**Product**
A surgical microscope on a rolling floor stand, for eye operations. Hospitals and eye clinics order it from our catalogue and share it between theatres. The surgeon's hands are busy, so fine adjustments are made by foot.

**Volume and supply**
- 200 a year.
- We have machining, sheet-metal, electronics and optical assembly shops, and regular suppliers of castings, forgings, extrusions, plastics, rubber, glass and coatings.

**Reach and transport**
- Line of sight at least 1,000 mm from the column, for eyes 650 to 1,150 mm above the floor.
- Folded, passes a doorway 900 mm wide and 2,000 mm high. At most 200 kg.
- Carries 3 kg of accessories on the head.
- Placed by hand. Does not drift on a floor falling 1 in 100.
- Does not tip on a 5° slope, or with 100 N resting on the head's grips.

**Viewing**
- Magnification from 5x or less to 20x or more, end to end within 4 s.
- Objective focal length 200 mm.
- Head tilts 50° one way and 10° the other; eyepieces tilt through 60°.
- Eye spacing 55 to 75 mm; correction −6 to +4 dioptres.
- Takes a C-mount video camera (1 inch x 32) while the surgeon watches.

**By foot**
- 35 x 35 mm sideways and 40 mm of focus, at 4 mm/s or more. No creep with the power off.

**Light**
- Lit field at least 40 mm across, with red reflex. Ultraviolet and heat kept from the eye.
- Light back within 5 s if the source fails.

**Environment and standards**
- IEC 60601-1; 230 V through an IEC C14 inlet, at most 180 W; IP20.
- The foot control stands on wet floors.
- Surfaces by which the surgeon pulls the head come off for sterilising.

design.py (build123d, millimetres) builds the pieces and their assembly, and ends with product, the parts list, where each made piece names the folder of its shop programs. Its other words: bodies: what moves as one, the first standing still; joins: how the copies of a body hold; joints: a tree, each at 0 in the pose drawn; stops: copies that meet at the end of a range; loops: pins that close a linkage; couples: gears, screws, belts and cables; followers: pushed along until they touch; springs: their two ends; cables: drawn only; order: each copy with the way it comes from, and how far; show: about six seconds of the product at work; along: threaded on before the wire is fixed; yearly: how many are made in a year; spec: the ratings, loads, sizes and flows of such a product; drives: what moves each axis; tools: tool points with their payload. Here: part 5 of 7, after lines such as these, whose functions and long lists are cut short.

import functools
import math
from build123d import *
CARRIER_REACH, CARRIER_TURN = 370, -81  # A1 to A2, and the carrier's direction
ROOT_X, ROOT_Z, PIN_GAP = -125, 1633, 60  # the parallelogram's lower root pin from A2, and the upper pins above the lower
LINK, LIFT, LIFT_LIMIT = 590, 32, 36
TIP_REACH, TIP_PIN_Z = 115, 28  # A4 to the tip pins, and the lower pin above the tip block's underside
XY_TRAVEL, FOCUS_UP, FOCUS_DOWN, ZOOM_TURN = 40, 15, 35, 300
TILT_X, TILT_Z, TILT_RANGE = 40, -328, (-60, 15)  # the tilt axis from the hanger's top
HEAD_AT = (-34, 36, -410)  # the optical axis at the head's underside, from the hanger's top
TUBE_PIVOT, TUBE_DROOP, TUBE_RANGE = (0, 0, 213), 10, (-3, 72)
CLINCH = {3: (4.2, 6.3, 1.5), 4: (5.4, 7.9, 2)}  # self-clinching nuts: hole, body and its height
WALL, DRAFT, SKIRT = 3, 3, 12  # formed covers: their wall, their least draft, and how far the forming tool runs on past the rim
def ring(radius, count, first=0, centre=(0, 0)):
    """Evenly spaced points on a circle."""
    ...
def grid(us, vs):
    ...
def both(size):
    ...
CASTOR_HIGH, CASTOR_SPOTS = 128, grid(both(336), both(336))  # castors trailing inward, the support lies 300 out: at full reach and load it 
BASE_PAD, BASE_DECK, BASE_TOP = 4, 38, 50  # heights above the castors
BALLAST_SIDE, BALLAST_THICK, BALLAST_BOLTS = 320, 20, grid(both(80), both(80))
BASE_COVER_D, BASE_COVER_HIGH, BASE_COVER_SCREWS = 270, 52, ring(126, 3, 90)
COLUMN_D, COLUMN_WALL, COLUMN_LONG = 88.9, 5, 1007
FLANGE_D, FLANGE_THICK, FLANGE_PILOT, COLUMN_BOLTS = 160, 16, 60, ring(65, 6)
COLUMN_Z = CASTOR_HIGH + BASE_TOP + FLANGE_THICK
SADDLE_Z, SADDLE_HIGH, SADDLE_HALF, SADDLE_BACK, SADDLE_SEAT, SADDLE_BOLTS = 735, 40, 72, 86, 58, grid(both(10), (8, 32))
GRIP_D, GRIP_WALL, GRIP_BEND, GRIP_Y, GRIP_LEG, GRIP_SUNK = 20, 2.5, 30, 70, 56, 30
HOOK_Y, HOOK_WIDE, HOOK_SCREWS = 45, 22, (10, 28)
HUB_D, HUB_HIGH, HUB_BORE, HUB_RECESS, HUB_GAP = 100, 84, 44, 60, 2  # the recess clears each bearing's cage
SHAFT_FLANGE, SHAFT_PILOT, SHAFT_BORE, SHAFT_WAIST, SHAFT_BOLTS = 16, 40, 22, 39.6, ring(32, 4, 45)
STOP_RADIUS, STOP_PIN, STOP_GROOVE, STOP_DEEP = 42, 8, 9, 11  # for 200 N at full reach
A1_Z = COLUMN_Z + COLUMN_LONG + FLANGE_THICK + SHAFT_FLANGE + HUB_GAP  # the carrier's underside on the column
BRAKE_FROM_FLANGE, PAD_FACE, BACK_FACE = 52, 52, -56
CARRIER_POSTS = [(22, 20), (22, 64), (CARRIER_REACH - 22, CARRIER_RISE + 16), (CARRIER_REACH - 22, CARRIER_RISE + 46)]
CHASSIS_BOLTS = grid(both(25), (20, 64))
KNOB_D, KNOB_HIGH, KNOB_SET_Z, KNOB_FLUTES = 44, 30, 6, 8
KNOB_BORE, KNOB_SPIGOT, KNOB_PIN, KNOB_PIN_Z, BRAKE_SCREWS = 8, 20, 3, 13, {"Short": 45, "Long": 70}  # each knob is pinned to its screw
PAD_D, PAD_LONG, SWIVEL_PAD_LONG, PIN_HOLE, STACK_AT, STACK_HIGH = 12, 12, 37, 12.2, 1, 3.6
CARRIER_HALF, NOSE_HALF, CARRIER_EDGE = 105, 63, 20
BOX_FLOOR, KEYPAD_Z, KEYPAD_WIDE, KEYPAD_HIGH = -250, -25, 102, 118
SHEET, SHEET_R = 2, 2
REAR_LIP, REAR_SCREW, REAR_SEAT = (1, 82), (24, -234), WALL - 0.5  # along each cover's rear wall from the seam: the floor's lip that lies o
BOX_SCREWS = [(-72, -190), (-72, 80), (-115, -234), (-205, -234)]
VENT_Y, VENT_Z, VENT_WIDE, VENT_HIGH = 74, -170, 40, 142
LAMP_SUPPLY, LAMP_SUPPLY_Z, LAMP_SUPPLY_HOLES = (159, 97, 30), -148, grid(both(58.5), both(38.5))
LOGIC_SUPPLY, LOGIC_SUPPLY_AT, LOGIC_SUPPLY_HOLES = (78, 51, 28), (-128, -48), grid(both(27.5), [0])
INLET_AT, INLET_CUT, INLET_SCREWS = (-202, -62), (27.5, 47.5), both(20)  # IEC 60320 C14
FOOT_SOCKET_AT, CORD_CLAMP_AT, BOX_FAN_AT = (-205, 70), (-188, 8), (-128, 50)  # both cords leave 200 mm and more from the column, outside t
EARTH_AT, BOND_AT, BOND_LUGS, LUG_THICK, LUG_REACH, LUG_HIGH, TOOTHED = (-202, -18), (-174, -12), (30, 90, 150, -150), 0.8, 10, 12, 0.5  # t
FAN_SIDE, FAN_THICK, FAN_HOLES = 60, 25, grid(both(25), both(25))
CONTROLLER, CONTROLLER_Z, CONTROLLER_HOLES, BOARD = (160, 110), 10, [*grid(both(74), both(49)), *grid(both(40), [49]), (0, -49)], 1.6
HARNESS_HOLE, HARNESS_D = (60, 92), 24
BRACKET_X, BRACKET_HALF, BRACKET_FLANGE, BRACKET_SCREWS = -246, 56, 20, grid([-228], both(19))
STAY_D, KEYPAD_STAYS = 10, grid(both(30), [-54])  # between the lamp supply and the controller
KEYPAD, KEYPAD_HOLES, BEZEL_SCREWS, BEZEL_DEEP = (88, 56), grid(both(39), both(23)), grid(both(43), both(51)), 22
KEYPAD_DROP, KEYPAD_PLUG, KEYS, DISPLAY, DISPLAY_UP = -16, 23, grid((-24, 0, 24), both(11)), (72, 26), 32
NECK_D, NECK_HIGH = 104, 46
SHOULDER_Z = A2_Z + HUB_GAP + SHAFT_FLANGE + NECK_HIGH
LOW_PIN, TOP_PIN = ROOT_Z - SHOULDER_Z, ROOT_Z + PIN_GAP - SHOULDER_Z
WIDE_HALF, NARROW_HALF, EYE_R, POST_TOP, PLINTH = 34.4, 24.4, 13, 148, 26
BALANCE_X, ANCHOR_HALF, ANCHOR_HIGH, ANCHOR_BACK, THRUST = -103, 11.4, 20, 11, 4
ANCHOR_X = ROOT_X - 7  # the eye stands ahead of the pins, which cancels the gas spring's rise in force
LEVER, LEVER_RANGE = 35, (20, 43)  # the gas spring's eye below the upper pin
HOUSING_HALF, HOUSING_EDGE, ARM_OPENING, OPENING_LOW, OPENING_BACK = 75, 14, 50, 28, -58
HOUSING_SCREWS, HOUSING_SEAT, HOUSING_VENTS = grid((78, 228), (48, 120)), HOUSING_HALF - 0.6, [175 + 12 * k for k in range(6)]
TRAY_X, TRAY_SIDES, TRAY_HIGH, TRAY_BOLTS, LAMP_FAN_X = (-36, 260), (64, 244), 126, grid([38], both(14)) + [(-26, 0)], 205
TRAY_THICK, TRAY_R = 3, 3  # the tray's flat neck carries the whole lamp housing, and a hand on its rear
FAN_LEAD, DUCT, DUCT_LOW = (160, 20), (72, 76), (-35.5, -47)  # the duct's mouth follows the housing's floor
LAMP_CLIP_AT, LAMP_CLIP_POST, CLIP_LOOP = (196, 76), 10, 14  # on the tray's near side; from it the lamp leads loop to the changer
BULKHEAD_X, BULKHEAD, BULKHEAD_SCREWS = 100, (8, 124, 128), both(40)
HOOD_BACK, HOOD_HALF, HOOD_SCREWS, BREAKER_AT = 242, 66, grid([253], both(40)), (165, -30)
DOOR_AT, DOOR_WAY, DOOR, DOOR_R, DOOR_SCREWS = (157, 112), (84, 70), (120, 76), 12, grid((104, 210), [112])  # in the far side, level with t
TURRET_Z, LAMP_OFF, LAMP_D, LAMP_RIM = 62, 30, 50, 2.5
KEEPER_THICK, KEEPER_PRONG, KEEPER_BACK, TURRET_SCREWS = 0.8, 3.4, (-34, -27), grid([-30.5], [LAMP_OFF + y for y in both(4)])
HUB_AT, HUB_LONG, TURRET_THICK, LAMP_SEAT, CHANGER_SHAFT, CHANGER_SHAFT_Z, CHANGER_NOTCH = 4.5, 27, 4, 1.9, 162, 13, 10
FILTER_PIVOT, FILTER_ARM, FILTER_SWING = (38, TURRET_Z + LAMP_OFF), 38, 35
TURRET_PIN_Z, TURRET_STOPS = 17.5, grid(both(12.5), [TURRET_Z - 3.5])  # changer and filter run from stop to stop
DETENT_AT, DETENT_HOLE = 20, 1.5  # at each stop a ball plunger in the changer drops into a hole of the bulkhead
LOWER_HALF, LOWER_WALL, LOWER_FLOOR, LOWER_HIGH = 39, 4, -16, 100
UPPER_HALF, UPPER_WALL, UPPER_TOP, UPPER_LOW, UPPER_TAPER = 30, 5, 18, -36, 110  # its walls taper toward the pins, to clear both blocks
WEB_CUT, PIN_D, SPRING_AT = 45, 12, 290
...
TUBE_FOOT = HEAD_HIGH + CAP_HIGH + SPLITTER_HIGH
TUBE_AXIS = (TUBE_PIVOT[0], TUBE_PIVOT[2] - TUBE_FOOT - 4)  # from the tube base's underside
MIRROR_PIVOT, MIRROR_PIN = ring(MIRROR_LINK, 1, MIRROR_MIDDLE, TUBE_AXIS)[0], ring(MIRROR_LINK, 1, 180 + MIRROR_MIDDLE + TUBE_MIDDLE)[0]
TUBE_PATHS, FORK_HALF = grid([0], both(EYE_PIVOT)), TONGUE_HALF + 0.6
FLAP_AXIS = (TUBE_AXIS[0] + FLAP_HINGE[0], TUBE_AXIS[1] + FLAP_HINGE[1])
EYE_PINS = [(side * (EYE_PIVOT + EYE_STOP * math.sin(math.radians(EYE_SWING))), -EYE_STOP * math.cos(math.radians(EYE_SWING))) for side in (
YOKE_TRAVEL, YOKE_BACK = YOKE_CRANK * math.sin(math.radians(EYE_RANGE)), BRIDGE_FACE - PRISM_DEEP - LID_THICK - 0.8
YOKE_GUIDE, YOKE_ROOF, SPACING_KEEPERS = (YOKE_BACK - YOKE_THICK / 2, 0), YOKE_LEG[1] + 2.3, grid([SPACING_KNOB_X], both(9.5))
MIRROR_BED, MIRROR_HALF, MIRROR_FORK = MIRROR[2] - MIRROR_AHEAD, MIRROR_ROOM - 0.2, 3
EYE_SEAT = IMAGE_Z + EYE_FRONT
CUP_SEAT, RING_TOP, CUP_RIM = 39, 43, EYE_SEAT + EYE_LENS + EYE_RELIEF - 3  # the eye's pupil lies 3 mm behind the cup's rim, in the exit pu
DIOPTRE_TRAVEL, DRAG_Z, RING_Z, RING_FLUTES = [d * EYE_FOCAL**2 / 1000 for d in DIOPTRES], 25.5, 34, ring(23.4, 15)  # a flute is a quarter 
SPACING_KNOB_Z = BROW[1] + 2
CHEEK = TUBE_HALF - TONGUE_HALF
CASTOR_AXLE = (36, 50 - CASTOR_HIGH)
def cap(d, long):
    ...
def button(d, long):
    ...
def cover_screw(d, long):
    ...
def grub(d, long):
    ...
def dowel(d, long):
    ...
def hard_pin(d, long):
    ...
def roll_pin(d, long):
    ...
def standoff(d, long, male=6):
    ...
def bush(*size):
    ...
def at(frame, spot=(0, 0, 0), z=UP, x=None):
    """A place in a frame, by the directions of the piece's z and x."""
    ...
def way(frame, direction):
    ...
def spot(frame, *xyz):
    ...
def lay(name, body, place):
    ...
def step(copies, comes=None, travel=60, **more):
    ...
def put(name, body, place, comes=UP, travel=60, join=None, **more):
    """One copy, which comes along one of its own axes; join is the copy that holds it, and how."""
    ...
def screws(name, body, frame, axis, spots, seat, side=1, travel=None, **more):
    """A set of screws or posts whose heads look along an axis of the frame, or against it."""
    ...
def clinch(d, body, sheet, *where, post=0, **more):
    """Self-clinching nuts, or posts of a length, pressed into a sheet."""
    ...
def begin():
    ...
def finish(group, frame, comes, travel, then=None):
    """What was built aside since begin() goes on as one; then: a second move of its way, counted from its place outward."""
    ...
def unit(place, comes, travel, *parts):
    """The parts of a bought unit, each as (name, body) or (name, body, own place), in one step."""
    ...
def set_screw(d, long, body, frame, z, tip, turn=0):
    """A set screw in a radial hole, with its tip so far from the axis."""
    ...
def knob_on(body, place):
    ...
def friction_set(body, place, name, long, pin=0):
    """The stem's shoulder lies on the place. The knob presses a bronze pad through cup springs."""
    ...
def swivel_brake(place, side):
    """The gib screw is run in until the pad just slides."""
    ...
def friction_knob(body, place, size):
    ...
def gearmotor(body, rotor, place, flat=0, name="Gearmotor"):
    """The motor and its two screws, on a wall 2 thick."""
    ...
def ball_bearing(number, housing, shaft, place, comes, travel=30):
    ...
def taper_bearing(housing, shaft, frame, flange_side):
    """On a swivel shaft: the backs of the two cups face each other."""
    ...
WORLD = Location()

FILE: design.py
CARRIER = Pos(0, 0, A1_Z) * Rot(0, 0, CARRIER_TURN)
SHOULDER = Pos(*ring(CARRIER_REACH, 1, CARRIER_TURN)[0], SHOULDER_Z)
LOWER, UPPER = (SHOULDER * Pos(ROOT_X, 0, z) * Rot(0, 0, 180) * Rot(0, -LIFT, 0) for z in (LOW_PIN, TOP_PIN))
TIP = Pos((LOWER * Pos(LINK, 0, 0)).position) * Pos(-TIP_REACH, 0, -TIP_PIN_Z)
COUPLING = TIP * Pos(0, 0, -BUSH_LIP - 0.2 - HEAD_FLANGE_HIGH)
HANGER = COUPLING * Pos(0, 0, HANGER_Z)
HEAD = HANGER * Pos(HEAD_AT)

# Base and column
BASE = Pos(0, 0, CASTOR_HIGH)
put("Base", "base", BASE)
CASTORS = [BASE * Pos(*s) * Rot(0, 0, math.degrees(math.atan2(s[1], s[0]))) for s in CASTOR_SPOTS]
for k, place in enumerate(CASTORS, 1):
    unit(place, DOWN, 30, ("Castor head", "base"), ("Castor fork", f"castor {k}"), ("Castor wheel", f"wheel {k}", at(WORLD, point("y", CASTOR_AXLE, 0), PY)))
for k in (1, 2):
    put("Ballast plate", "base", BASE * Pos(0, 0, -k * BALLAST_THICK), DOWN, 30)
screws(cap(12, 60), "base", BASE, "z", BALLAST_BOLTS, -2 * BALLAST_THICK, -1)
COLUMN_TOP = Pos(0, 0, COLUMN_Z + COLUMN_LONG) * Rot(0, 0, -90)
begin()
put("Column", "base", Pos(0, 0, COLUMN_Z))
put("Column flange", "base", BASE * Pos(0, 0, BASE_TOP), DOWN, 20, ("Column-1", "weld"))  # a fillet weld all round
put("Column cap", "base", COLUMN_TOP, UP, 20, ("Column-1", "weld"))  # a butt weld, ground flush
finish("column", WORLD, UP, 20)
screws(cap(10, 35), "base", BASE, "z", COLUMN_BOLTS, BASE_TOP + FLANGE_THICK)
put("Base cover", "base", BASE * Pos(0, 0, BASE_DECK), UP, 1100)
screws(cover_screw(4, 10), "base", BASE, "z", BASE_COVER_SCREWS, BASE_DECK + WALL)
SADDLE = Pos(0, 0, SADDLE_Z)
put("Grip saddle", "base", SADDLE, PY)
screws(cap(5, 20), "base", SADDLE, "y", SADDLE_BOLTS, SADDLE_SEAT, travel=50)
put("Transport grip", "base", SADDLE * Pos(0, GRIP_Y, SADDLE_HIGH - GRIP_SUNK), UP, 40)
screws(grub(6, 6), "base", SADDLE, "y", grid(both(GRIP_LEG), [SADDLE_HIGH - GRIP_SUNK / 2]), GRIP_Y + GRIP_D / 2 + 6)
for side in (-1, 1):
    hook = at(SADDLE, (side * SADDLE_HALF, HOOK_Y, 0), UP, (side, 0, 0))
    put("Cable hook", "base", hook, PX, 20)
    screws(cap(5, 16), "base", hook, "x", grid([0], HOOK_SCREWS), 6)

# A1 and the carrier
A1 = COLUMN_TOP * Pos(0, 0, FLANGE_THICK + SHAFT_FLANGE)
put("Swivel shaft", "base", A1)
screws(cap(8, 25), "base", A1, "z", SHAFT_BOLTS, -8.5)
A1_PIN = put(hard_pin(STOP_PIN, 28), "base", A1 * Pos(STOP_RADIUS, 0, -SHAFT_FLANGE), UP, 20, ("Swivel shaft-1", "press"))
taper_bearing("carrier", "base", A1, True)
put("Carrier body", "carrier", CARRIER, UP, 110)
taper_bearing("carrier", "base", A1, False)
put("Locknut", "base", A1 * Pos(0, 0, HUB_GAP + HUB_HIGH), UP, 20)
BRAKES = [at(CARRIER, (x, -PAD_FACE, z), NY, PX) for x, z in BRAKE_SPOTS]
A1_PAD = swivel_brake(BRAKES[0], -1)

# Chassis, supplies and boards
BACK, FLOOR = BACK_FACE - SHEET, FLOOR_Z + SHEET
begin()
put("Chassis", "carrier", CARRIER)
clinch(3, "carrier", "Chassis-1", CARRIER, "x", CONTROLLER_SPOTS, BACK_FACE, -1, post=12 + SHEET)
clinch(3, "carrier", "Chassis-1", CARRIER, "x", VENT_SPOTS, BACK, -1, path=[way(CARRIER, (-40, 0, 0)), way(CARRIER, (0, 0, 40))])
clinch(3, "carrier", "Chassis-1", CARRIER, "z", INLET_SPOTS, FLOOR)
clinch(4, "carrier", "Chassis-1", CARRIER, "z", [CORD_CLAMP_AT], FLOOR)
clinch(4, "carrier", "Chassis-1", CARRIER, "z", BRACKET_SCREWS + [(BOX_FAN_AT[0] + x, BOX_FAN_AT[1] + y) for x, y in FAN_HOLES], FLOOR_Z, -1)
for side in (-1, 1):
    clinch(4, "carrier", "Chassis-1", CARRIER, "y", BOX_SCREWS, side * (CARRIER_HALF - WALL - SHEET), -side)
    clinch(4, "carrier", "Chassis-1", CARRIER * rear_wall(side), "x", [(side * REAR_SCREW[0], REAR_SCREW[1])], SHEET)
for s in (EARTH_AT, BOND_AT):  # self-clinching and flush outside, so that nothing can turn them
    put("Earth stud", "carrier", CARRIER * Pos(*s, FLOOR_Z), DOWN, 20, ("Chassis-1", "press"))
put("Lamp supply", "carrier", at(CARRIER, (BACK, 0, LAMP_SUPPLY_Z), NX, UP), UP, 20)
screws(button(3, 4), "carrier", CARRIER, "x", LAMP_SUPPLY_SPOTS, BACK_FACE)
put("Logic supply", "carrier", at(CARRIER, (*LOGIC_SUPPLY_AT, FLOOR), UP, PY), UP, 40)
screws(button(3, 4), "carrier", CARRIER, "z", LOGIC_SUPPLY_SPOTS, FLOOR_Z, -1)
INLET = at(CARRIER, (*INLET_AT, FLOOR_Z), DOWN, PX)
put("Mains inlet", "carrier", INLET, UP, 40)
screws(button(3, 8), "carrier", CARRIER, "z", INLET_SPOTS, FLOOR_Z - 3, -1)
for s, turns in ((EARTH_AT, [-90]), (BOND_AT, BOND_LUGS)):
    stud, top = CARRIER * Pos(*s, FLOOR), TOOTHED + LUG_THICK * len(turns)
    put("Toothed washer", "carrier", stud, UP, 20)
    for k, turn in enumerate(turns):
        put("Ring lug", "carrier", stud * Pos(0, 0, TOOTHED + LUG_THICK * k) * Rot(0, 0, turn), UP, 20)
    put("Toothed washer", "carrier", stud * Pos(0, 0, top), UP, 20)
    put("Earth nut", "carrier", stud * Pos(0, 0, top + TOOTHED), UP, 20)
put("Foot socket", "carrier", at(CARRIER, (*FOOT_SOCKET_AT, FLOOR_Z), DOWN), UP, 20)
put("Panel nut M16", "carrier", CARRIER * Pos(*FOOT_SOCKET_AT, FLOOR), UP, 20)
put("Fan", "carrier", CARRIER * Pos(*BOX_FAN_AT, FLOOR), UP, 30)
screws(cap(4, 30), "carrier", CARRIER * Pos(*BOX_FAN_AT), "z", FAN_HOLES, FLOOR + FAN_THICK)
put("Harness grommet", "carrier", at(CARRIER, (BACK, *HARNESS_HOLE), PX), UP, 10, ("Chassis-1", "snap"))
screws("Keypad stay", "carrier", CARRIER, "x", KEYPAD_STAYS, BACK, -1, 20)
screws(button(4, 10), "carrier", CARRIER, "x", KEYPAD_STAYS, BACK_FACE)
finish("chassis", CARRIER, NX, 60)
screws(cap(6, 12), "carrier", CARRIER, "x", CHASSIS_BOLTS, BACK, -1)
CONTROLLER_PLACE = at(CARRIER, (BACK - 12, 0, CONTROLLER_Z), NX, NY)
put("Controller board", "carrier", CONTROLLER_PLACE, UP, 20)
screws(button(3, 6), "carrier", CONTROLLER_PLACE, "z", CONTROLLER_HOLES, BOARD)
BEZEL = at(CARRIER, (BRACKET_X, 0, KEYPAD_Z), NX, NY)
begin()
put("Keypad bracket", "carrier", CARRIER)
put("Harness grommet", "carrier", BEZEL * Pos(0, KEYPAD_DROP + KEYPAD_PLUG, -SHEET), UP, 10, ("Keypad bracket-1", "snap"))
clinch(3, "carrier", "Keypad bracket-1", BEZEL * Pos(0, KEYPAD_DROP), "z", KEYPAD_HOLES, -SHEET, post=10 + SHEET)
clinch(3, "carrier", "Keypad bracket-1", BEZEL, "z", BEZEL_SCREWS, -SHEET, -1)
finish("keypad bracket", CARRIER, UP, 24, then=(-40, 0, 0))
screws(button(4, 6), "carrier", CARRIER, "z", BRACKET_SCREWS, FLOOR + SHEET)
screws(button(4, 10), "carrier", CARRIER, "x", KEYPAD_STAYS, BRACKET_X, -1)
begin()
put("Keypad board", "carrier", BEZEL * Pos(0, KEYPAD_DROP, 10), UP, 10)
for x, y in KEYS:
    put("Key", "carrier", BEZEL * Pos(x, KEYPAD_DROP + y, 10 + BOARD), UP, 10, ("Keypad board-1", "solder"))
finish("keypad", BEZEL, UP, 10)
screws(button(3, 6), "carrier", BEZEL * Pos(0, KEYPAD_DROP), "z", KEYPAD_HOLES, 10 + BOARD)
begin()
put("Keypad bezel", "carrier", BEZEL)
put("Display", "carrier", BEZEL * Pos(0, DISPLAY_UP, BEZEL_DEEP - 2), DOWN, 30, ("Keypad bezel-1", "glue"))
finish("bezel", BEZEL, UP, 30)
screws(cap(3, 12), "carrier", BEZEL, "z", BEZEL_SCREWS, 8, travel=30)

# Shoulder, balance and A2
A2 = SHOULDER * Pos(0, 0, -NECK_HIGH - SHAFT_FLANGE) * Rot(0, 180, 0)
ANCHOR = SHOULDER * Pos(ANCHOR_X, 0, TOP_PIN - LEVER)
SPRING_EYE = (UPPER * Pos(SPRING_AT, 0, 0)).position
SPRING_WAY = SPRING_EYE - ANCHOR.position
SPRING = Plane(ANCHOR.position, x_dir=SPRING_WAY, z_dir=SPRING_WAY.cross(Vector(NY))).location


def pin_bushes(body, block, frame, pins):
    for (x, z), half in zip(pins, (WIDE_HALF, NARROW_HALF)):
        for side in (-1, 1):
            put(bush(12, 14, 12, 20, 1), body, at(frame, (x, side * half, z), (0, side, 0)), UP, 15, (block, "press"))


def link_pin(name, body, frame, x, head, spare=0):
    """It goes in until its head lies on the wall at y = head, and an E-clip keeps it."""
    place = at(frame, (x, head, 0), (0, -head, 0), DOWN)
    pin = put(name, body, place, DOWN, 2 * abs(head) + 20)
    put("E-clip", body, place * Pos(0, 0, 2 * abs(head) + spare + 0.22), NX, 45, (pin, "snap"))


begin()
put("Shoulder block", "shoulder", SHOULDER)
pin_bushes("shoulder", "Shoulder block-1", SHOULDER, [(ROOT_X, LOW_PIN), (ROOT_X, TOP_PIN)])
for z, direction in ((POST_TOP, UP), (0, DOWN)):
    put("Balance bush", "shoulder", at(SHOULDER, (BALANCE_X, 0, z), direction), UP, 15, ("Shoulder block-1", "press"))
put("Shoulder neck", "shoulder", SHOULDER * Pos(0, 0, -NECK_HIGH), DOWN, 20)
put("Swivel shaft", "shoulder", A2, UP, 20)
screws(cap(8, 70), "shoulder", A2, "z", SHAFT_BOLTS, -8.5)
A2_PIN = put(hard_pin(STOP_PIN, 28), "shoulder", A2 * Pos(STOP_RADIUS, 0, -SHAFT_FLANGE), UP, 20, ("Swivel shaft-2", "press"))
taper_bearing("carrier", "shoulder", A2, True)
finish("shoulder", WORLD, UP, 110)
taper_bearing("carrier", "shoulder", A2, False)
put("Locknut", "shoulder", A2 * Pos(0, 0, HUB_GAP + HUB_HIGH), UP, 20)
A2_PAD = swivel_brake(BRAKES[1], 1)
begin()
put("Spring anchor", "anchor", ANCHOR)
unit(SPRING, PX, 40, ("Gas spring tube", "spring tube"), ("Gas spring rod", "spring rod", Pos(SPRING_WAY.length, 0, 0)))
put(dowel(10, 22), "anchor", at(ANCHOR, (0, -11, 0), PY), UP, 30, ("Spring anchor-1", "press"))
put("Spring spacer", "spring rod", at(UPPER, (SPRING_AT, 0, 0), PY), UP, 40, ("Gas spring rod-1", "glue"))
finish("gas spring", SHOULDER, NX, 70)
BALANCE = SHOULDER * Pos(BALANCE_X, 0, 0)
THRUST_PARTS = ("Thrust bearing seat", "shoulder"), ("Thrust bearing cage", "balance screw")
unit(BALANCE * Pos(0, 0, POST_TOP), UP, 10, *THRUST_PARTS)
put("Balance screw", "balance screw", BALANCE * Pos(0, 0, POST_TOP + THRUST), UP, 200)
unit(at(BALANCE, (0, 0, 0), DOWN), UP, 40, *THRUST_PARTS)
put("Balance nut", "balance screw", at(BALANCE, (0, 0, -THRUST), DOWN), UP, 40)

# Spring arm
put("Upper link", "upper link", UPPER, UP, 80)
link_pin("Short pin", "upper link", UPPER, 0, UPPER_HALF - LINK_FACING)
begin()
put("Tip block", "tip", TIP)
pin_bushes("tip", "Tip block-1", TIP, TIP_PINS)
for z, direction in ((BARREL_HIGH, UP), (0, DOWN)):
    put(bush(HEAD_SHAFT, 28, 16.5, 35, BUSH_LIP), "tip", at(TIP, (0, 0, z), direction), UP, 20, ("Tip block-1", "press"))
finish("tip", UPPER, PX, 60)
link_pin("Short pin", "upper link", UPPER, LINK, UPPER_HALF - LINK_FACING)
STOP_FOOT, CLAMP = LOWER_FLOOR + LOWER_WALL, at(LOWER, point("y", LIFT_BRAKE, -LOWER_HALF), NY, PX)
begin()
put("Lower link", "lower link", LOWER)
for y in (STOP_Y, -STOP_Y):
    put("Stop block", "lower link", LOWER * Pos(STOP_AT, y, STOP_FOOT), UP, 110)
put("Stop sleeve", "lower link", LOWER * Pos(STOP_AT, STOP_Y, LOWER_FLOOR), DOWN, 10)
put("Stop knob", "lower link", at(LOWER, (STOP_AT, STOP_Y, LOWER_FLOOR), DOWN), UP, 20)
screws(button(6, 16), "lower link", LOWER, "z", [(STOP_AT, -STOP_Y)], LOWER_FLOOR, -1)
begin()
put("Brake sleeve", "lower link", CLAMP)
put(roll_pin(3, 8), "lower link", CLAMP * Pos(CLAMP_KEY, 0, CLAMP_FACES[1]), UP, 20, ("Brake sleeve-1", "press"))
LIFT_PAD = put("Friction washer", "lower link", CLAMP * Pos(0, 0, CLAMP_FACES[1] - LINING), DOWN, 10, ("Brake sleeve-1", "glue"))
finish("brake sleeve", CLAMP, DOWN, 20, then=(0, 70, 0))
finish("lower link", LOWER, DOWN, 40)
for x in (0, LINK):
    link_pin("Long pin", "lower link", LOWER, x, LOWER_HALF - LINK_FACING)
# With the arm at its upper stop and the anchor wound right down, the pins are the gas spring's free length apart: its pin goes in and out unloaded, and the balance screw then loads it.
link_pin("Spring pin", "upper link", UPPER, SPRING_AT, -UPPER_HALF, 0.6)
put("Hole plug", "lower link", at(LOWER, point("y", PIN_ACCESS, -LOWER_HALF), NY), UP, 10, ("Lower link-1", "snap"))
begin()
put("Draw bolt", "lower link", CLAMP)

put("Friction washer", "lower link", CLAMP * Pos(0, 0, CLAMP_FACES[0]), UP, 45, ("Draw bolt-1", "glue"))
finish("draw bolt", LOWER, PY, 39, then=(0, 0, 50))
put(roll_pin(3, 16), "lower link", at(CLAMP, (0, -CLAMP_SLEEVE / 2, CLAMP_OUT / 2), PY), DOWN, 20, ("Draw bolt-1", "press"))
put("Tube springs", "lower link", CLAMP * Pos(0, 0, CLAMP_OUT), UP, 20)
begin()
put("Brake nut", "lower link", at(CLAMP, (0, 0, CLAMP_OUT + TUBE_STACK), DOWN, PX))
knob_on("lower link", CLAMP * Pos(0, 0, CLAMP_OUT + TUBE_STACK + CLAMP_NUT))
finish("lift knob", CLAMP, UP, 20)

# Lamp module
BULKHEAD_PLACE = SHOULDER * Pos(BULKHEAD_X, 0, BULKHEAD_Z)
TURRET = at(BULKHEAD_PLACE, (0, 0, TURRET_Z), PX, PY)
FILTER = at(BULKHEAD_PLACE, (0, *FILTER_PIVOT), PX, PY)
SOCKET = at(BULKHEAD_PLACE, (0, 0, LAMP_Z), NX, UP)


def light_guide(body, place, seat):
    """Its collar lies on the seat, and a set screw bears on its sleeve."""
    put("Light guide end", body, place * Pos(0, 0, seat), UP, 50 - seat)
    set_screw(4, 6, body, place, seat - 8, 3.5)


begin()
begin()
put("Lamp bulkhead", "shoulder", BULKHEAD_PLACE)
TURRET_PINS, FILTER_PINS = ([put(roll_pin(4, long), "shoulder", at(BULKHEAD_PLACE, (x, *s), PX), UP, 12, ("Lamp bulkhead-1", "press")) for s in spots] for spots, x, long in ((TURRET_STOPS, 0, 24), (FILTER_STOPS, 1, 12)))
TURRET_MOTOR = gearmotor("shoulder", "turret", TURRET)
FILTER_MOTOR = gearmotor("shoulder", "filter", FILTER, -FILTER_SWING)
put("Fibre socket", "shoulder", SOCKET, UP, 20)
put("UV filter", "shoulder", SOCKET * Pos(0, 0, -6), DOWN, 10, ("Fibre socket-1", "glue"))  # all filters in silicone cement for 250 C
put("Heat filter", "shoulder", SOCKET * Pos(0, 0, -8), DOWN, 10, ("Fibre socket-1", "glue"))
light_guide("shoulder", SOCKET, 18)
FILTER_PLACE = FILTER * Pos(0, 0, BULKHEAD[0] + 0.5) * Rot(0, 0, 180 - FILTER_SWING)
put("Filter arm", "filter", FILTER_PLACE, UP, 10)
set_screw(2.5, 4, "filter", FILTER_PLACE, 2, 1, 180)
put("Blue filter", "filter", FILTER_PLACE * Pos(FILTER_ARM, 0, 3), UP, 10, ("Filter arm-1", "glue"))
HUB = TURRET * Pos(0, 0, HUB_AT)
begin()
put("Turret hub", "turret", HUB)
put("Changer shaft", "turret", HUB * Pos(0, 0, CHANGER_SHAFT_Z), UP, 20)
HUB_PIN = put(roll_pin(3, 24), "turret", at(HUB, (-9, 0, TURRET_PIN_Z), PX), UP, 24, ("Turret hub-1", "press"))
finish("turret hub", HUB, UP, 20)
set_screw(2.5, 3, "turret", TURRET, SOCKET_SET, 1)
TURRET_FACE = HUB * Pos(0, 0, HUB_LONG)
put("Lamp turret", "turret", TURRET_FACE, UP, CHANGER_SHAFT)
screws(cap(2.5, 8), "turret", TURRET_FACE, "z", HUB_TAPS, TURRET_THICK)
CHANGER_DETENT = put("Ball plunger", "turret", TURRET_FACE * Pos(-DETENT_AT, 0, TURRET_THICK), UP, 35)
for y in both(LAMP_OFF):
    put("Lamp", "turret", TURRET_FACE * Pos(0, y, LAMP_SEAT), UP, 10)
for turn in (0, 180):
    keeper = TURRET_FACE * Rot(0, 0, turn) * Pos(0, 0, TURRET_THICK)
    put("Lamp keeper", "turret", keeper, UP, 60)
    screws(button(3, 5), "turret", keeper, "z", TURRET_SCREWS, KEEPER_THICK)
finish("lamp changer", WORLD, UP, 10)
begin()
put("Lamp tray", "shoulder", SHOULDER)
clinch(4, "shoulder", "Lamp tray-1", SHOULDER * Pos(LAMP_FAN_X, 0, 0), "z", FAN_HOLES, BULKHEAD_Z)
for side in (-1, 1):
    clinch(4, "shoulder", "Lamp tray-1", SHOULDER, "y", HOUSING_SCREWS, side * (HOUSING_HALF - WALL - TRAY_THICK), -side)
CLIP_NUT_Y = WALL + TRAY_THICK - HOUSING_HALF
CLIP_FOOT_Y = CLIP_NUT_Y + CLINCH[4][2] + LAMP_CLIP_POST
clinch(4, "shoulder", "Lamp tray-1", SHOULDER, "y", [LAMP_CLIP_AT], CLIP_NUT_Y)
clinch(4, "shoulder", "Lamp tray-1", SHOULDER, "y", DOOR_SCREWS, -CLIP_NUT_Y, -1)
clinch(4, "shoulder", "Lamp tray-1", SHOULDER, "z", HOOD_SCREWS, PLINTH, -1)
begin()
put(standoff(4, LAMP_CLIP_POST, 4), "shoulder", at(SHOULDER, point("y", LAMP_CLIP_AT, CLIP_FOOT_Y - LAMP_CLIP_POST), PY))
put("Lamp cable clamp", "shoulder", at(SHOULDER, point("y", LAMP_CLIP_AT, CLIP_FOOT_Y), PY, UP), UP, 10)
screws(button(4, 8), "shoulder", SHOULDER, "y", [LAMP_CLIP_AT], CLIP_FOOT_Y + 1.5)
finish("lamp cable clamp", SHOULDER, PY, 10)
finish("lamp tray", WORLD, DOWN, 140)
screws(button(4, 10), "shoulder", SHOULDER, "z", BULKHEAD_SPOTS, PLINTH, -1)
put("Fan grommet", "shoulder", SHOULDER * Pos(*FAN_LEAD, PLINTH), DOWN, 10, ("Lamp tray-1", "snap"))
put("Fan", "shoulder", SHOULDER * Pos(LAMP_FAN_X, 0, PLINTH - FAN_THICK), DOWN, 20)
put("Air duct", "shoulder", SHOULDER * Pos(LAMP_FAN_X, 0, 0), DOWN, 20)
screws(cap(4, 35), "shoulder", SHOULDER * Pos(LAMP_FAN_X, 0, 0), "z", FAN_HOLES, PLINTH - FAN_THICK - 4, -1, 80)
CHANGER_BEARING = TURRET * Pos(0, 0, HOOD_BACK - BULKHEAD_X)
begin()
put("Lamp hood", "shoulder", SHOULDER)
clinch(3, "shoulder", "Lamp hood-1", SHOULDER, "z", BREAKER_SCREWS, HOOD_Z + SHEET)
put("Thermal breaker", "shoulder", at(SHOULDER, (*BREAKER_AT, HOOD_Z), DOWN, PY), UP, 10)
screws(button(3, 6), "shoulder", SHOULDER, "z", BREAKER_SCREWS, HOOD_Z - 1, -1)
put("Changer bearing", "shoulder", CHANGER_BEARING, UP, 15)
put("Panel nut M12", "shoulder", CHANGER_BEARING * Pos(0, 0, -SHEET - 4), DOWN, 15)
finish("lamp hood", SHOULDER, PX, 40)
for spots, z in ((BULKHEAD_SPOTS, HOOD_Z), (HOOD_SCREWS, BULKHEAD_Z)):
    screws(button(4, 8), "shoulder", SHOULDER, "z", spots, z + SHEET)
finish("lamp module", WORLD, UP, 60)
screws(cap(6, 12), "shoulder", SHOULDER, "z", TRAY_BOLTS, BULKHEAD_Z)


def screw_drive(name, fixed, moving, frame, nut, nut_at):
    """Motor, lead screw, nut and bearing, built aside; frame has x along the screw and z away from the fixed plate."""
    rotor, axis = f"{name} screw", at(frame, (0, 0, DRIVE_AXIS), PX, UP)
    begin()
    put("Motor block", fixed, frame)
    motor = gearmotor(fixed, rotor, axis * Rot(0, 0, -90), 90)
    screw = put("Lead screw", rotor, axis, UP, 20)
    set_screw(3, 3, rotor, axis, SOCKET_SET, 1)
    nut = put(nut, moving, frame * Pos(nut_at, 0, DRIVE_GAP) * Rot(180, 0, 0), PX, 80)
    block = put("Bearing block", fixed, frame * Pos(SCREW_TO, 0, 0), PX, 20)
    ball_bearing(624, fixed, rotor, axis * Pos(0, 0, SHOULDER_AT), UP, 15)
    screws("Keeper screw", fixed, frame, "x", grid(KEEPER_SCREWS, [DRIVE_AXIS]), SCREW_TO + BLOCK_LONG, travel=14)
    put("Lead screw nut", rotor, axis * Pos(0, 0, SHOULDER_AT + 5), UP, 10)
    finish(f"{name} drive", frame, DOWN, 30)
    return {"motor": motor, "screw": screw, "nut": nut, "block": block, "axis": axis}


def end_switches(body, frame):
    for s in SWITCH_SPOTS:
        put("End switch", body, frame * Pos(*s), UP, 30)
    screws(cap(2.5, 14), body, frame, "z", SWITCH_SPOTS, 8)


def slide_stage(name, fixed, moving, frame, plate, plate_place):
    """One slide, on the plate that is there; frame lies on top of the plate above it, with x along the travel."""
    under, floor = frame * Pos(DRIVE_SHIFT, 0, -XY_PLATE) * Rot(180, 0, 0), -XY_PLATE - DRIVE_GAP
    carriages, rail_z = [], -XY_PLATE - RAIL_9[2]
    for y in both(XY_RAIL_AT):
        carriages += unit(frame * Pos(0, y, rail_z), UP, 20, ("Slide rail", moving), *[("Slide carriage", fixed, Pos(x, 0, 0)) for x in both(XY_WHEELBASE / 2)])[1:]
    for x in XY_RAIL_HOLES:  # the carriages are run clear of each pair of screws
        shifts = [math.copysign(14, -x)] * 2 if x else both(3)
        screws(cap(3, 8), moving, frame, "z", grid([x], both(XY_RAIL_AT)), rail_z + RAIL_9[1] - RAIL_9[7], aside={c: way(frame, (shifts[k % 2], 0, 0)) for k, c in enumerate(carriages)})
    drive = screw_drive(name, fixed, moving, under, "Slide nut", NUT_MID)
    screws(cap(3, 20), moving, frame, "z", SLIDE_NUT, floor + NUT_HIGH)
    begin()
    put(plate, fixed, plate_place)
    end_switches(fixed, under)
    finish(f"{name} plate", frame, UP, 30)
    screws(cap(3, 6), fixed, frame, "z", SLIDE_CARRIAGES, -4.5)
    screws(cap(3, 10), fixed, frame, "z", SLIDE_BLOCKS, -3)
    return drive


# XY coupling and head swivel
MIDDLE = COUPLING * Pos(0, 0, -XY_PLATE - DRIVE_GAP)
TIP_BRAKE = at(TIP * Rot(0, 0, TIP_BRAKE_TURN - 90), (BARREL_R, 0, TIP_BRAKE_Z), PX, UP)
begin()
put("Bottom plate", "y slide", MIDDLE * Pos(0, 0, -XY_PLATE - DRIVE_GAP))
Y_DRIVE = slide_stage("y", "x slide", "y slide", MIDDLE * Rot(0, 0, 90), "Middle plate", MIDDLE)
X_DRIVE = slide_stage("x", "coupling", "x slide", COUPLING, "Top plate", COUPLING)
put("Head shaft", "coupling", COUPLING, UP, 10)
screws(cap(6, 12), "coupling", COUPLING, "z", HEAD_BOLTS, 5)
A4_PIN = put(roll_pin(5, 12), "coupling", COUPLING * Pos(*ring(HEAD_STOP, 1, 45)[0], HEAD_FLANGE_HIGH - 7), UP, 15, ("Head shaft-1", "press"))
screws(standoff(4, XY_DEEP - XY_PLATE), "coupling", COUPLING, "z", XY_POSTS, -XY_PLATE, -1, 20)
XY_PLUG = COUPLING * Pos(0, 0, -XY_DEEP) * XY_SOCKET
begin()
put("XY cover", "coupling", COUPLING * Pos(0, 0, -XY_DEEP))
put("Loom socket", "coupling", XY_PLUG, UP, 15)
put("Panel nut M12", "coupling", XY_PLUG * Pos(0, 0, -WALL - 4), DOWN, 15)
finish("XY cover", WORLD, UP, 180)
screws(cover_screw(4, 8), "coupling", COUPLING, "z", XY_COVER_SCREWS, WALL)
put("XY floor", "coupling", COUPLING * Pos(0, 0, -XY_DEEP - 2), DOWN, 20)
screws(cover_screw(4, 8), "coupling", COUPLING, "z", XY_POSTS, -XY_DEEP - 2, -1)
finish("coupling", WORLD, DOWN, 110)
put("Securing nut", "coupling", COUPLING * Pos(0, 0, NUT_SEAT) * Rot(0, 0, 180), UP, 20)
set_screw(4, 8, "coupling", COUPLING * Pos(0, 0, NUT_SEAT), 7.5, 10, 180)
put("Tip cover", "tip", TIP, UP, 130)
screws(cover_screw(4, 14), "tip", TIP, "z", TIP_SCREWS, TIP_COVER_SIDE[2][1])
A4_PAD = friction_set("tip", TIP_BRAKE, "Friction pad", PAD_LONG, 10)
friction_knob("tip", TIP_BRAKE, "Short")

# Hanger and tilt gear
FOOT = HANGER * Pos(0, -HANGER_THICK, 0)
TILT = at(FOOT, (TILT_X, 0, TILT_Z), PY, UP)
WORM = FOOT * Pos(TILT_X + WORM_OFF, 0, TILT_Z)
put("XY shutter", "y slide", HANGER, DOWN, 20)
put("Upper hanger", "y slide", HANGER, DOWN, 20)
screws(cap(8, 30), "y slide", HANGER, "z", grid(HANGER_BOLTS, [0]), -HANGER_SEAT, -1, 80)
put(dowel(6, 20), "y slide", at(HANGER, point("y", ELBOW_DOWEL, -HANGER_THICK / 2 - 10), PY), DOWN, 20, ("Upper hanger-1", "press"))
begin()
put("Lower hanger", "y slide", FOOT)
TILT_PINS = [put(hard_pin(6, 32), "y slide", at(FOOT, point("y", s, HANGER_THICK / 2 - TILT_STOP_DEEP), PY), UP, 20, ("Lower hanger-1", "press")) for s in TILT_STOPS]
put(bush(10, 12, 10, 18, 1), "y slide", at(WORM, (0, 0, WORM_LONG / 2 + 4), DOWN), UP, 70, ("Lower hanger-1", "press"))
ball_bearing(6002, "y slide", "tilt", TILT * Pos(0, 0, WHEEL_HUB[1]), DOWN, 40)
begin()
put("Tilt shaft", "tilt", TILT)
ball_bearing(6002, "y slide", "tilt", TILT * Pos(0, 0, TILT_STACK[0]), UP, 85)
put("Tilt key", "tilt", TILT, PY, 10)
put("Worm wheel", "tilt", TILT, UP, 80)
finish("tilt shaft", TILT, DOWN, 80)
CAP_PLACE = at(FOOT, (TILT_X, 0, TILT_Z), PY, PX)
put("Tilt shim", "y slide", TILT * Pos(0, 0, CAP_SEAT), DOWN, 10)
put("Hub cap", "y slide", CAP_PLACE, DOWN, 20)
screws(cover_screw(3, 10), "y slide", CAP_PLACE, "z", HUB_SCREWS, -22, -1)
put("Worm", "worm", WORM, DOWN, 70, lead=WORM_LEAD, at=spot(WORM, 0, 0, 0))
put("Worm bush", "y slide", WORM * Pos(0, 0, -WORM_FOOT), DOWN, 40)
knob_on("worm", at(WORM, (0, 0, WORM_END + KNOB_SPIGOT), DOWN, PX))
finish("lower hanger", FOOT, NY, 70)
screws(cap(10, 40), "y slide", FOOT, "y", [ELBOW], -2, -1, 60)
for frame, spots in ((HANGER, CLIP_SPOTS[:1]), (FOOT, CLIP_SPOTS[1:])):
    for s in spots:
        put("Cable clip", "y slide", at(frame, point("y", s, HANGER_THICK / 2), PY, PX), UP, 10)
    screws(button(4, 8), "y slide", frame, "y", spots, HANGER_THICK / 2 + 1.5)
put("Tilt spacer", "tilt", TILT * Pos(0, 0, TILT_STACK[1]), UP, 50)

# Head: zoom, light, objective and focus
CAP = HEAD * Pos(0, 0, HEAD_HIGH)
PLATE = HEAD * Pos(0, 0, ZOOM_PLATE_Z)
ZOOM_AXIS, ZOOM_MOTOR_PLACE = HEAD * Pos(*CAM_AT) * Rot(0, 0, 180), at(PLATE, (*ZOOM_MOTOR, ZOOM_PLATE), DOWN, PX)
ZOOM_SOCKET = at(CAP * Rot(0, 0, ZOOM_SOCKET_TURN), (HEAD_R - 0.5, 0, ZOOM_SOCKET_Z), PX, UP)
FOCUS = at(HEAD, (FOCUS_FLOOR_X, FOCUS_SIDE, FOCUS_MOTOR_Z), NX, DOWN)
LIGHT = at(HEAD, point("y", LIGHT_PORT, HEAD_BAND_R), PY, UP)
GEAR_Z, GEAR_PHASE = 30.6, 2 * ZOOM_MESH - 180 + 180 / ZOOM_TEETH
FOLLOWERS, SPRINGS = [], []


def lens_pair(name, body, holder, frame, z, travel=15):
    for s in STEREO:
        put(name, body, frame * Pos(*s, z), UP, travel, (holder, "glue"))


def fixed_lenses(name, bed, middle, side):
    """A pair in their cells and mounts; side: the way from the mounts' bed into the zoom."""
    for k, mount in enumerate(MOUNTS, 1):
        cell = at(HEAD * mount, (0, 0, middle - side * (CELL_SEAT + CELL_HIGH) / 2), (0, 0, side), PX)
        begin()
        holder = put("Lens cell", "head", cell)
        put(name, "head", cell * Pos(0, 0, CELL_SEAT), UP, 10, (holder, "glue"))
        put("Lens mount", "head", at(HEAD * mount, (0, 0, bed), (0, 0, -side), PX), UP, 10)
        finish(f"{name.lower()} {k}", cell, DOWN, 20)
    screws(cap(2, 6), "head", HEAD, "z", MOUNT_SCREWS, bed - side * MOUNT_THICK, -side, 20)


begin()
begin()
put("Zoom plate", "head", PLATE)
fixed_lenses("Zoom lens", ZOOM_PLATE_Z, FRONT_LENS_Z, 1)
put(bush(3, 4.5, 5, 7.5, 0.75), "head", PLATE * Pos(*CAM_AT, ZOOM_PLATE), UP, 10, ("Zoom plate-1", "press"))
ZOOM_DRIVE = gearmotor("head", "zoom motor", ZOOM_MOTOR_PLACE, -GEAR_PHASE, "Zoom gearmotor")
for s in ZOOM_RODS:
    put(dowel(4, 75), "head", PLATE * Pos(*s, 1.5), UP, 10, ("Zoom plate-1", "press"))


def zoom_spring(body, side, seat):
    place = at(HEAD, (GUIDE_ROD[0], side * GUIDE_ROD[1], seat), (0, 0, side))
    SPRINGS.append({"copy": put("Zoom spring", "head", place, (0, 0, side), 80), "from": ["head", spot(place, 0, 0, 0)], "to": [body, spot(place, 0, 0, ZOOM_SPRING["fitted_length"])]})


def zoom_group(name, z, side):
    """A carrier with its lenses and its follower pin; side: the way in which its spring pushes it on the cam."""
    body, place = name.lower(), at(HEAD, (0, 0, z - side * LENS_CARRIER / 2), (0, 0, side), PX)
    begin()
    holder = put(name, body, place)
    put("Guide sleeve", body, place * Pos(GUIDE_ROD), DOWN, 40, (holder, "glue"))
    lens_pair(f"{name} lens", body, holder, place, 1, travel=40)
    pin = put(dowel(FOLLOWER, 12), body, at(place, (2, 0, LENS_CARRIER / 2), PX), UP, 15, (holder, "press"))
    finish(body, WORLD, UP, 90)
    FOLLOWERS.append({"joint": body, "between": [pin, "Zoom cam-1"], "toward": side})


zoom_spring("variator", 1, SPRING_SEATS[0])
zoom_group("Variator", VARIATOR_Z, 1)
begin()
put("Cam shaft", "zoom cam", ZOOM_AXIS)
put("Zoom cam", "zoom cam", ZOOM_AXIS, UP, 70)
put(roll_pin(2, 24), "zoom cam", at(ZOOM_AXIS, (-12, 0, CAM_PIN_Z), PX), UP, 30, ("Zoom cam-1", "press"))
finish("zoom cam", WORLD, UP, 90)
zoom_group("Compensator", COMPENSATOR_Z, -1)
zoom_spring("compensator", -1, SPRING_SEATS[1])
for body, place in (("zoom cam", ZOOM_AXIS * Rot(0, 0, CAM_FLAT)), ("zoom motor", HEAD * Pos(*ZOOM_MOTOR) * Rot(0, 0, GEAR_PHASE))):
    put("Zoom gear", body, place * Pos(0, 0, GEAR_Z), DOWN, 15)
    set_screw(2.5, 3, body, place, GEAR_Z + GEAR_SET_Z, 1)
ZOOM_PIN = put(roll_pin(2, 10), "zoom cam", ZOOM_AXIS * Pos(-ZOOM_STOP, 0, GEAR_Z), DOWN, 15, ("Zoom gear-1", "press"))
begin()
put("Head cap", "head", CAP)
fixed_lenses("Rear lens", HEAD_HIGH + MOUNT_BED, REAR_LENS_Z, -1)
put(bush(3, 4.5, 5, 7.5, 0.75), "head", at(CAP, (*CAM_AT, -CAP_SPIGOT), DOWN), UP, 10, ("Head cap-1", "press"))
put(dowel(4, 10), "head", CAP * Pos(*CLOCK_PIN[0], CAP_HIGH - 7), UP, 10, ("Head cap-1", "press"))
put("Zoom socket", "head", ZOOM_SOCKET, UP, 15)  # so the zoom is wired, run and aligned before it goes into the body
screws(standoff(3, HEAD_HIGH - CAP_SPIGOT - ZOOM_PLATE_Z - ZOOM_PLATE, 5), "head", CAP, "z", ZOOM_POSTS, -CAP_SPIGOT, -1, 10)
finish("head cap", WORLD, UP, 80)
screws(button(3, 10), "head", PLATE, "z", ZOOM_POSTS, 0, -1)
finish("zoom", WORLD, UP, 10)
put("Head body", "head", HEAD, DOWN, 100)
screws(cap(3, 10), "head", CAP, "z", HEAD_SCREWS, 4)
begin()
put("Light tube", "head", LIGHT)
put("Condenser lens", "head", at(LIGHT, (0, 0, CONDENSER_Z), DOWN), UP, 15, ("Light tube-1", "glue"))
finish("light tube", LIGHT, UP, 50)
SLIDER, HOLDER = LIGHT * Pos(0, 0, SLIDER_BED), LIGHT * Pos(0, 0, LIGHT_FACE)
begin()
put("Stop slider", "stop slider", SLIDER)
put("Retina stop", "stop slider", SLIDER * Pos(SLIDER_TRAVEL, 0, 0.15), UP, 10, ("Stop slider-1", "glue"))
finish("stop slider", LIGHT, UP, 10)
begin()
put("Guide holder", "head", HOLDER)
put("Mixing rod", "head", HOLDER, DOWN, 25, ("Guide holder-1", "glue"))
finish("guide holder", LIGHT, UP, 10)
screws(cap(3, 16), "head", HOLDER, "z", grid([0], LIGHT_SCREWS), HOLDER_FLANGE, travel=55)
SLIDER_PIN = put("Drag pin", "head", SLIDER * Pos(SLIDER_DRAG, 0, STOP_SLIDER[1] + 6.4), UP, 45)
light_guide("head", HOLDER, HOLDER_LONG)
REFLEX = at(HEAD, (REFLEX_X - REFLEX_THICK / 2, 0, 0), PX, PY)
# The condenser's beam is parted in three. The middle cube sends 60 % down as the field light, 6 degrees off the lines of sight; the first cube and the prism send
# the two red-reflex beams to a splitter in each viewing path, which lays them on its axis. Black glass swallows what passes the splitters; two thirds of the beam reach the eye.
begin()
ON_DECK = (put("Objective mount", "head", HEAD), "glue")
lens_pair("Splitter cube", "head", ON_DECK[0], HEAD, CUBE_BED)
put("Light trap", "head", HEAD * Pos(-CUBE / 2, 0, CUBE_BED), UP, 20, ON_DECK)
put("Reflex cube", "head", HEAD * Pos(FIELD_LIGHT[0], STEREO[1][1], DECK[1]), UP, 20, ON_DECK)
put("Field cube", "head", HEAD * Pos(*FIELD_LIGHT, DECK[1]), UP, 20, ON_DECK)
put("Light prism", "head", at(HEAD, point("y", LIGHT_PORT, STEREO[0][1]), PY, PX), (0, -1, 0), 20, ON_DECK)
put("Reflex shutter", "reflex shutter", REFLEX, PY, 25)
finish("illuminator", WORLD, DOWN, 30)
screws(cap(3, 10), "head", HEAD, "z", HEAD_SCREWS, -4, -1)
REFLEX_PIN = put("Drag pin", "head", at(HEAD, (REFLEX_X, REFLEX_DRAG, -6.4), DOWN), UP, 15)
begin()
put("Objective cell", "head", HEAD)
put("Objective lens", "head", HEAD * Pos(0, 0, -18), UP, 25, ("Objective cell-1", "glue"))
finish("objective", WORLD, DOWN, 15)
for side in (-1, 1):
    grip = at(HEAD * Rot(0, 0, 180 + side * GRIP_TURN), (HEAD_R, 0, GRIP_Z), PX)
    put("Grip cap", "head", grip, UP, 50, (put("Handgrip", "head", grip, UP, 15), "press"))
RAIL_PLACE = at(HEAD, (RAIL_X, -FOCUS_SIDE, FOCUS_RAIL_Z), PX, UP)
unit(RAIL_PLACE, UP, 20, ("Focus rail", "head"), ("Focus carriage", "tilt", Pos(FOCUS_CARRIAGE_Z - FOCUS_RAIL_Z, 0, 0)))
screws(cap(3, 12), "head", HEAD, "x", FOCUS_RAIL_SPOTS[::2], RAIL_X + RAIL_15[1] - RAIL_15[7])
screws(cap(3, 12), "head", HEAD, "x", FOCUS_RAIL_SPOTS[1:2], RAIL_X + RAIL_15[1] - RAIL_15[7], aside={"Focus carriage-1": [0, 0, FOCUS_DOWN + 1.5]})
FOCUS_DRIVE = screw_drive("focus", "tilt", "head", FOCUS, "Focus nut", FOCUS_MOTOR_Z - FOCUS_NUT_Z)
screws(cap(3, 20), "head", HEAD, "x", FOCUS_NUT_SPOTS, HEAD_R + NUT_HIGH)
begin()
put("Focus housing", "tilt", HEAD)
end_switches("tilt", FOCUS)
put("Loom socket", "tilt", at(HEAD, (FOCUS_BACK, *FOCUS_LEAD), PX), UP, 15)
finish("focus housing", HEAD, PX, 30)
screws(cap(3, 10), "tilt", HEAD, "x", FOCUS_BLOCKS, FOCUS_FLOOR_X + 5)
screws(cap(3, 10), "tilt", HEAD, "x", FOCUS_CARRIAGE, RAIL_X + RAIL_15[2] + 7)
put("Focus lid", "tilt", at(HEAD, (FOCUS_RIM - 1.5, 0, 0), PX, PY), PY, 90)
screws(button(2.5, 6), "tilt", HEAD, "x", FOCUS_LID_SCREWS, FOCUS_RIM - 1.5, -1)
finish("head", HEAD, PY, 40)
put(roll_pin(5, 36), "tilt", at(TILT, (0, -19, TILT_PIN_Z), PY), UP, 45, ("Focus housing-1", "press"))

# Beam splitter and camera
SPLIT = CAP * Pos(0, 0, CAP_HIGH)
PORT = at(SPLIT, (0, -PORT_SEAT, PORT_Z), NY, PX)
ELBOW_PLACE = SPLIT * Pos(0, VIDEO_Y, PORT_Z)


def securing_screws(frame, z, turn):
    for k, (name, long) in enumerate((("Securing screw", 22), ("Dovetail screw", 12), ("Dovetail screw", 12))):
        put(name, "head", at(frame * Rot(0, 0, turn + 120 * k), (SECURING_R + 0.5 + long, 0, z + SECURING_Z), PX), UP, 24)


begin()
put("Splitter body", "head", SPLIT)
put(dowel(4, 10), "head", SPLIT * Pos(*CLOCK_PIN[0], SPLITTER_HIGH - 7), UP, 10, ("Splitter body-1", "press"))
lens_pair("Splitter cube", "head", "Splitter body-1", SPLIT, PORT_Z - 8, travel=40)
put("Video port", "head", PORT, UP, 20)
screws(cap(3, 25), "head", PORT, "z", PORT_SCREWS, 18, travel=60)
put(dowel(4, 10), "head", PORT * Pos(*PORT_PIN, PORT_LONG - 6), UP, 20, ("Video port-1", "press"))
put("Video lens", "head", PORT * Pos(0, 0, PORT_LONG + 8), UP, 15, ("Video port-1", "glue"))
put("Video elbow", "head", ELBOW_PLACE, NY, 20)
ELBOW_SCREW = ELBOW_PLACE * Pos(0, ELBOW_SET, (PORT_SPIGOT - 0.1) / 2 - GROOVE_FLANK + 0.5 + 20)
put("Elbow screw", "head", ELBOW_SCREW, UP, 30)
put(grub(4, 3), "head", ELBOW_SCREW * Pos(0, 0, 3), UP, 10)
put("Video mirror", "head", ELBOW_PLACE * Pos(0, 0, -13) * Rot(0, 0, 90), UP, 50, ("Video elbow-1", "glue"))
put("Camera ring", "head", ELBOW_PLACE * Pos(0, 0, VIDEO_TOP), UP, 20)
put("Dovetail screw", "head", at(ELBOW_PLACE, (29.9 / 2 - GROOVE_FLANK + 0.5 + 12, 0, VIDEO_TOP + RING_SET), PX), UP, 24)
put("Camera", "head", ELBOW_PLACE * Pos(0, 0, VIDEO_TOP + CAMERA_MOUNT), UP, 10)
finish("splitter", WORLD, UP, 10)
securing_screws(CAP, CAP_HIGH, CAP_SECURING)

# Binocular tube
TUBE_BASE = HEAD * Pos(0, 0, TUBE_FOOT + 4)
TUBE = HEAD * Pos(TUBE_PIVOT) * Rot(0, -TUBE_DROOP, 0)
MIRROR_PLACE = TUBE_BASE * Pos(point("y", MIRROR_PIVOT, 0)) * Rot(0, -45 - TUBE_DROOP / 2, 0)

FLAP_RISE = math.degrees(math.asin((FLAP_TRACK - (Rot(0, TUBE_DROOP, 0) * Pos(point("y", FLAP_HINGE, 0))).position.Z) / FLAP_LONG))  # against the bridge
FLAP = TUBE_BASE * Pos(point("y", FLAP_AXIS, 0)) * Rot(0, FLAP_RISE - TUBE_DROOP, 0)
EYES, EYE_STOPS, OCULARS = {}, {}, {}
begin()
put("Tube base", "head", TUBE_BASE)
for s in TUBE_PATHS:
    put("Tube lens", "head", TUBE_BASE * Pos(*s, TUBE_LENS_Z), UP, 60, ("Tube base-1", "glue"))
put("Tube wiper", "head", TUBE_BASE * Pos(0, 0, TUBE_AXIS[1] + WIPER_Z), UP, 20, ("Tube base-1", "glue"))
put("Dovetail ring", "head", TUBE_BASE * Pos(0, 0, -4), DOWN, 10)
screws(cap(4, 12), "head", TUBE_BASE, "z", TUBE_SCREWS, -5, -1)
begin()
put("Tube bridge", "tube", TUBE)
begin()
put("Mirror lever", "mirror", MIRROR_PLACE)
put("Tube mirror", "mirror", MIRROR_PLACE * Pos(MIRROR_BED, 0, 0), NX, 20, ("Mirror lever-1", "glue"))
finish("mirror", TUBE, DOWN, 40)
put(dowel(3, 12), "tube", at(TUBE, point("y", MIRROR_PIN, -TONGUE_HALF), PY), DOWN, 15, ("Tube bridge-1", "press"))
put("Tube cowl", "tube", TUBE, UP, 20)
screws(cover_screw(2.5, 6), "tube", TUBE, "z", COWL_SCREWS, TONGUE_R + COWL_THICK)
step([lay("Dust flap", "dust flap", FLAP)], way(TUBE, NX), 60)
# Each reversing prism lies on a shoulder. Two set screws on its flat clock it; with the finished tube on the collimator, they roll it until its image stands upright, and lock it.
for _, y in TUBE_PATHS:
    put("Reversing prism", "tube", at(TUBE, (PECHAN_SEAT, y, 0), NX, UP), UP, 90)
screws(grub(2.5, 6), "tube", TUBE, "z", ROLL_SCREWS, PECHAN_FLAT + 6)
for (name, side), pin in zip((("right eye", -1), ("left eye", 1)), EYE_PINS):
    eye = EYES[name] = at(TUBE, (BRIDGE_FACE - 0.3, side * EYE_PIVOT, 0), NX, (0, side * math.sin(math.radians(EYE_SWING)), -math.cos(math.radians(EYE_SWING))))
    stop = put(roll_pin(3, 8), "tube", at(TUBE, (BRIDGE_FACE + 6, *pin), NX), UP, 10, ("Tube bridge-1", "press"))
    begin()
    housing = put("Prism housing", name, eye)
    put("Rhomboid prism", name, eye * Pos(0, 0, RHOMBOID_BED), UP, 25, (housing, "glue"))
    lid = put("Prism lid", name, eye * Pos(0, 0, PRISM_DEEP), UP, 10)
    screws(cap(2.5, 6), name, eye, "z", LID_SCREWS, PRISM_DEEP + 2.5)
    put(dowel(3, 10), name, at(TUBE, (YOKE_BACK + 4.5, side * (EYE_PIVOT - YOKE_CRANK), 0), NX), UP, 10, (lid, "press"))
    ocular = eye * Pos(EYE_OFF, 0, PRISM_DEEP + LID_THICK)
    barrel = put("Eyepiece", name, ocular, UP, 10)
    focusing = put("Dioptre ring", f"{name} dioptre", ocular, UP, 30)
    OCULARS[name] = (ocular, barrel, focusing, put("Drag pin", name, at(ocular, (25.6 / 2 + 6.4, 0, DRAG_Z), PX), UP, 15))
    put("Eye lens", f"{name} dioptre", ocular * Pos(0, 0, EYE_SEAT), UP, 40, (focusing, "glue"))
    put("Eyecup", f"{name} dioptre", ocular * Pos(0, 0, CUP_SEAT), UP, 15, (focusing, "press"))
    finish(name, eye, UP, 60)
    put(grub(3, 6), "tube", at(TUBE, (BRIDGE_FACE + 5, side * EYE_PIVOT, -PRISM_BORE / 2 - 4.6), DOWN), UP, 15)
    EYE_STOPS[name] = [housing, stop]
SPACING = TUBE * Pos(SPACING_KNOB_X, 0, 0)
put("Spacing shoe", "spacing shoe", TUBE, NX, 70)
put(dowel(4, 20), "tube", TUBE * Pos(*YOKE_GUIDE, BROW[1] - 20), UP, 25, ("Tube bridge-1", "press"))
put("Spacing screw", "spacing knob", SPACING, UP, 20)
screws("Keeper screw", "tube", TUBE, "z", SPACING_KEEPERS, BROW[1], travel=20)
put("Spacing knob", "spacing knob", SPACING * Pos(0, 0, SPACING_KNOB_Z), UP, 15)
set_screw(4, 12, "spacing knob", SPACING, SPACING_KNOB_Z + KNOB_SET_Z, 2.4)
finish("eyepieces", TUBE_BASE, NX, 90)
TUBE_PIN = put(roll_pin(4, 12), "head", at(TUBE_BASE, (TUBE_AXIS[0], TUBE_HALF - 12.5, TUBE_AXIS[1] - TUBE_STOP), PY), UP, 20, ("Tube base-1", "press"))
# On each side a nut presses a lining on the cheek with 700 N: 2.6 N m in all at a friction of 0.2, against 0.9 N m of weight.
for side in (-1, 1):
    pivot = at(TUBE, (0, side * TONGUE_HALF, 0), (0, side, 0), PX)
    put("Tube shim", "head", pivot * Pos(0, 0, 0.05), (0, -side, 0), 30)
    put("Tube pivot", "tube", pivot, UP, 25)
    put(dowel(3, 24), "head", at(MIRROR_PLACE, (0, side * (TUBE_HALF - 24.5), 0), (0, side, 0)), UP, 28, ("Tube base-1", "press"))
    put(dowel(3, 16), "head", at(FLAP, (0, side * (TUBE_HALF - 16.5), 0), (0, side, 0)), UP, 20, ("Tube base-1", "press"))
    for name, z in (("Friction washer", 0), ("Key washer", 1), ("Tube springs", 3), ("Tube nut", 3 + TUBE_STACK)):
        put(name, "tube", pivot * Pos(0, 0, CHEEK + z), UP, 16 - z)
finish("tube", WORLD, UP, 10)
securing_screws(SPLIT, SPLITTER_HIGH, SPLITTER_SECURING)

# Covers and knobs
for s in ARM_CLAMPS:
    put("Lead clamp", "upper link", UPPER * Pos(*s, UPPER_TOP), UP, 20)
screws(cap(4, 20), "upper link", UPPER, "z", ARM_CLAMPS, UPPER_TOP + CLAMP_HIGH)
screws(standoff(4, ARM_POST), "upper link", UPPER, "z", ARM_POSTS, UPPER_TOP, travel=15)
put("Arm cover", "upper link", UPPER, UP, 90)
screws(cover_screw(4, 10), "upper link", UPPER, "z", ARM_POSTS, ARM_COVER_TOP)
for side, lamp, neck, rear in ((-1, "Lamp cover near", "Carrier cover left", "Box cover left"), (1, "Lamp cover far", "Carrier cover right", "Box cover right")):
    put(lamp, "shoulder", SHOULDER, (0, side, 0), 90)
    screws(cover_screw(4, 8), "shoulder", SHOULDER, "y", HOUSING_SCREWS, side * HOUSING_SEAT, side)
    for spots, half in ((CARRIER_POSTS[:2], CARRIER_HALF), (CARRIER_POSTS[2:], NOSE_HALF)):
        screws(standoff(4, half - WALL - PAD_FACE), "carrier", CARRIER, "y", spots, side * PAD_FACE, side, 15)
    put(neck, "carrier", CARRIER, (0, side, 0), 115)
    for spots, half in ((CARRIER_POSTS[:2], CARRIER_HALF), (CARRIER_POSTS[2:], NOSE_HALF)):
        screws(cover_screw(4, 8), "carrier", CARRIER, "y", spots, side * half, side)
    put(rear, "carrier", CARRIER, (0, side, 0), 115)
    screws(cover_screw(4, 8), "carrier", CARRIER, "y", BOX_SCREWS, side * CARRIER_HALF, side)
    screws(cover_screw(4, 8), "carrier", CARRIER * rear_wall(side), "x", [(side * REAR_SCREW[0], REAR_SCREW[1])], -REAR_SEAT, -1)
put("Lamp door", "shoulder", at(SHOULDER, point("y", DOOR_AT, HOUSING_SEAT), PY, PX), UP, 10)
screws("Door screw", "shoulder", SHOULDER, "y", DOOR_SCREWS, HOUSING_SEAT + 1.5, travel=20)
CHANGER_KNOB = HUB * Pos(0, 0, CHANGER_SHAFT_Z + CHANGER_SHAFT - 10)
put("Changer knob", "turret", CHANGER_KNOB, UP, 15)
set_screw(4, 10, "turret", CHANGER_KNOB, 5, 3)
for y in both(VENT_Y):
    put("Vent grille", "carrier", at(CARRIER, (BACK_FACE, y, VENT_Z), PX, PY), UP, 20)
screws(button(3, 5), "carrier", CARRIER, "x", VENT_SPOTS, BACK_FACE + 1.5)
for place in BRAKES:
    friction_knob("carrier", place, "Long")
knob_on("balance screw", at(BALANCE, (0, 0, BALANCE_KNOB_Z), DOWN, NX))

put("Mains connector", "carrier", INLET * Pos(0, -13.5, 3), UP, 25, ("Mains inlet-1", "press"))
screws(standoff(4, 10, 4), "carrier", CARRIER, "z", [CORD_CLAMP_AT], FLOOR_Z, -1)
put("Cord clamp", "carrier", at(CARRIER, (*CORD_CLAMP_AT, FLOOR_Z - 10), DOWN, NX), UP, 10)  # no pull on the cord reaches its connector
screws(button(4, 8), "carrier", CARRIER, "z", [CORD_CLAMP_AT], FLOOR_Z - 11.5, -1)
MAINS_PLUG, VIDEO_PLUG = at(WORLD, (-120, 620, 18.5), NY), at(WORLD, (-220, 560, 8), NY)
put("Mains plug", "base", MAINS_PLUG)
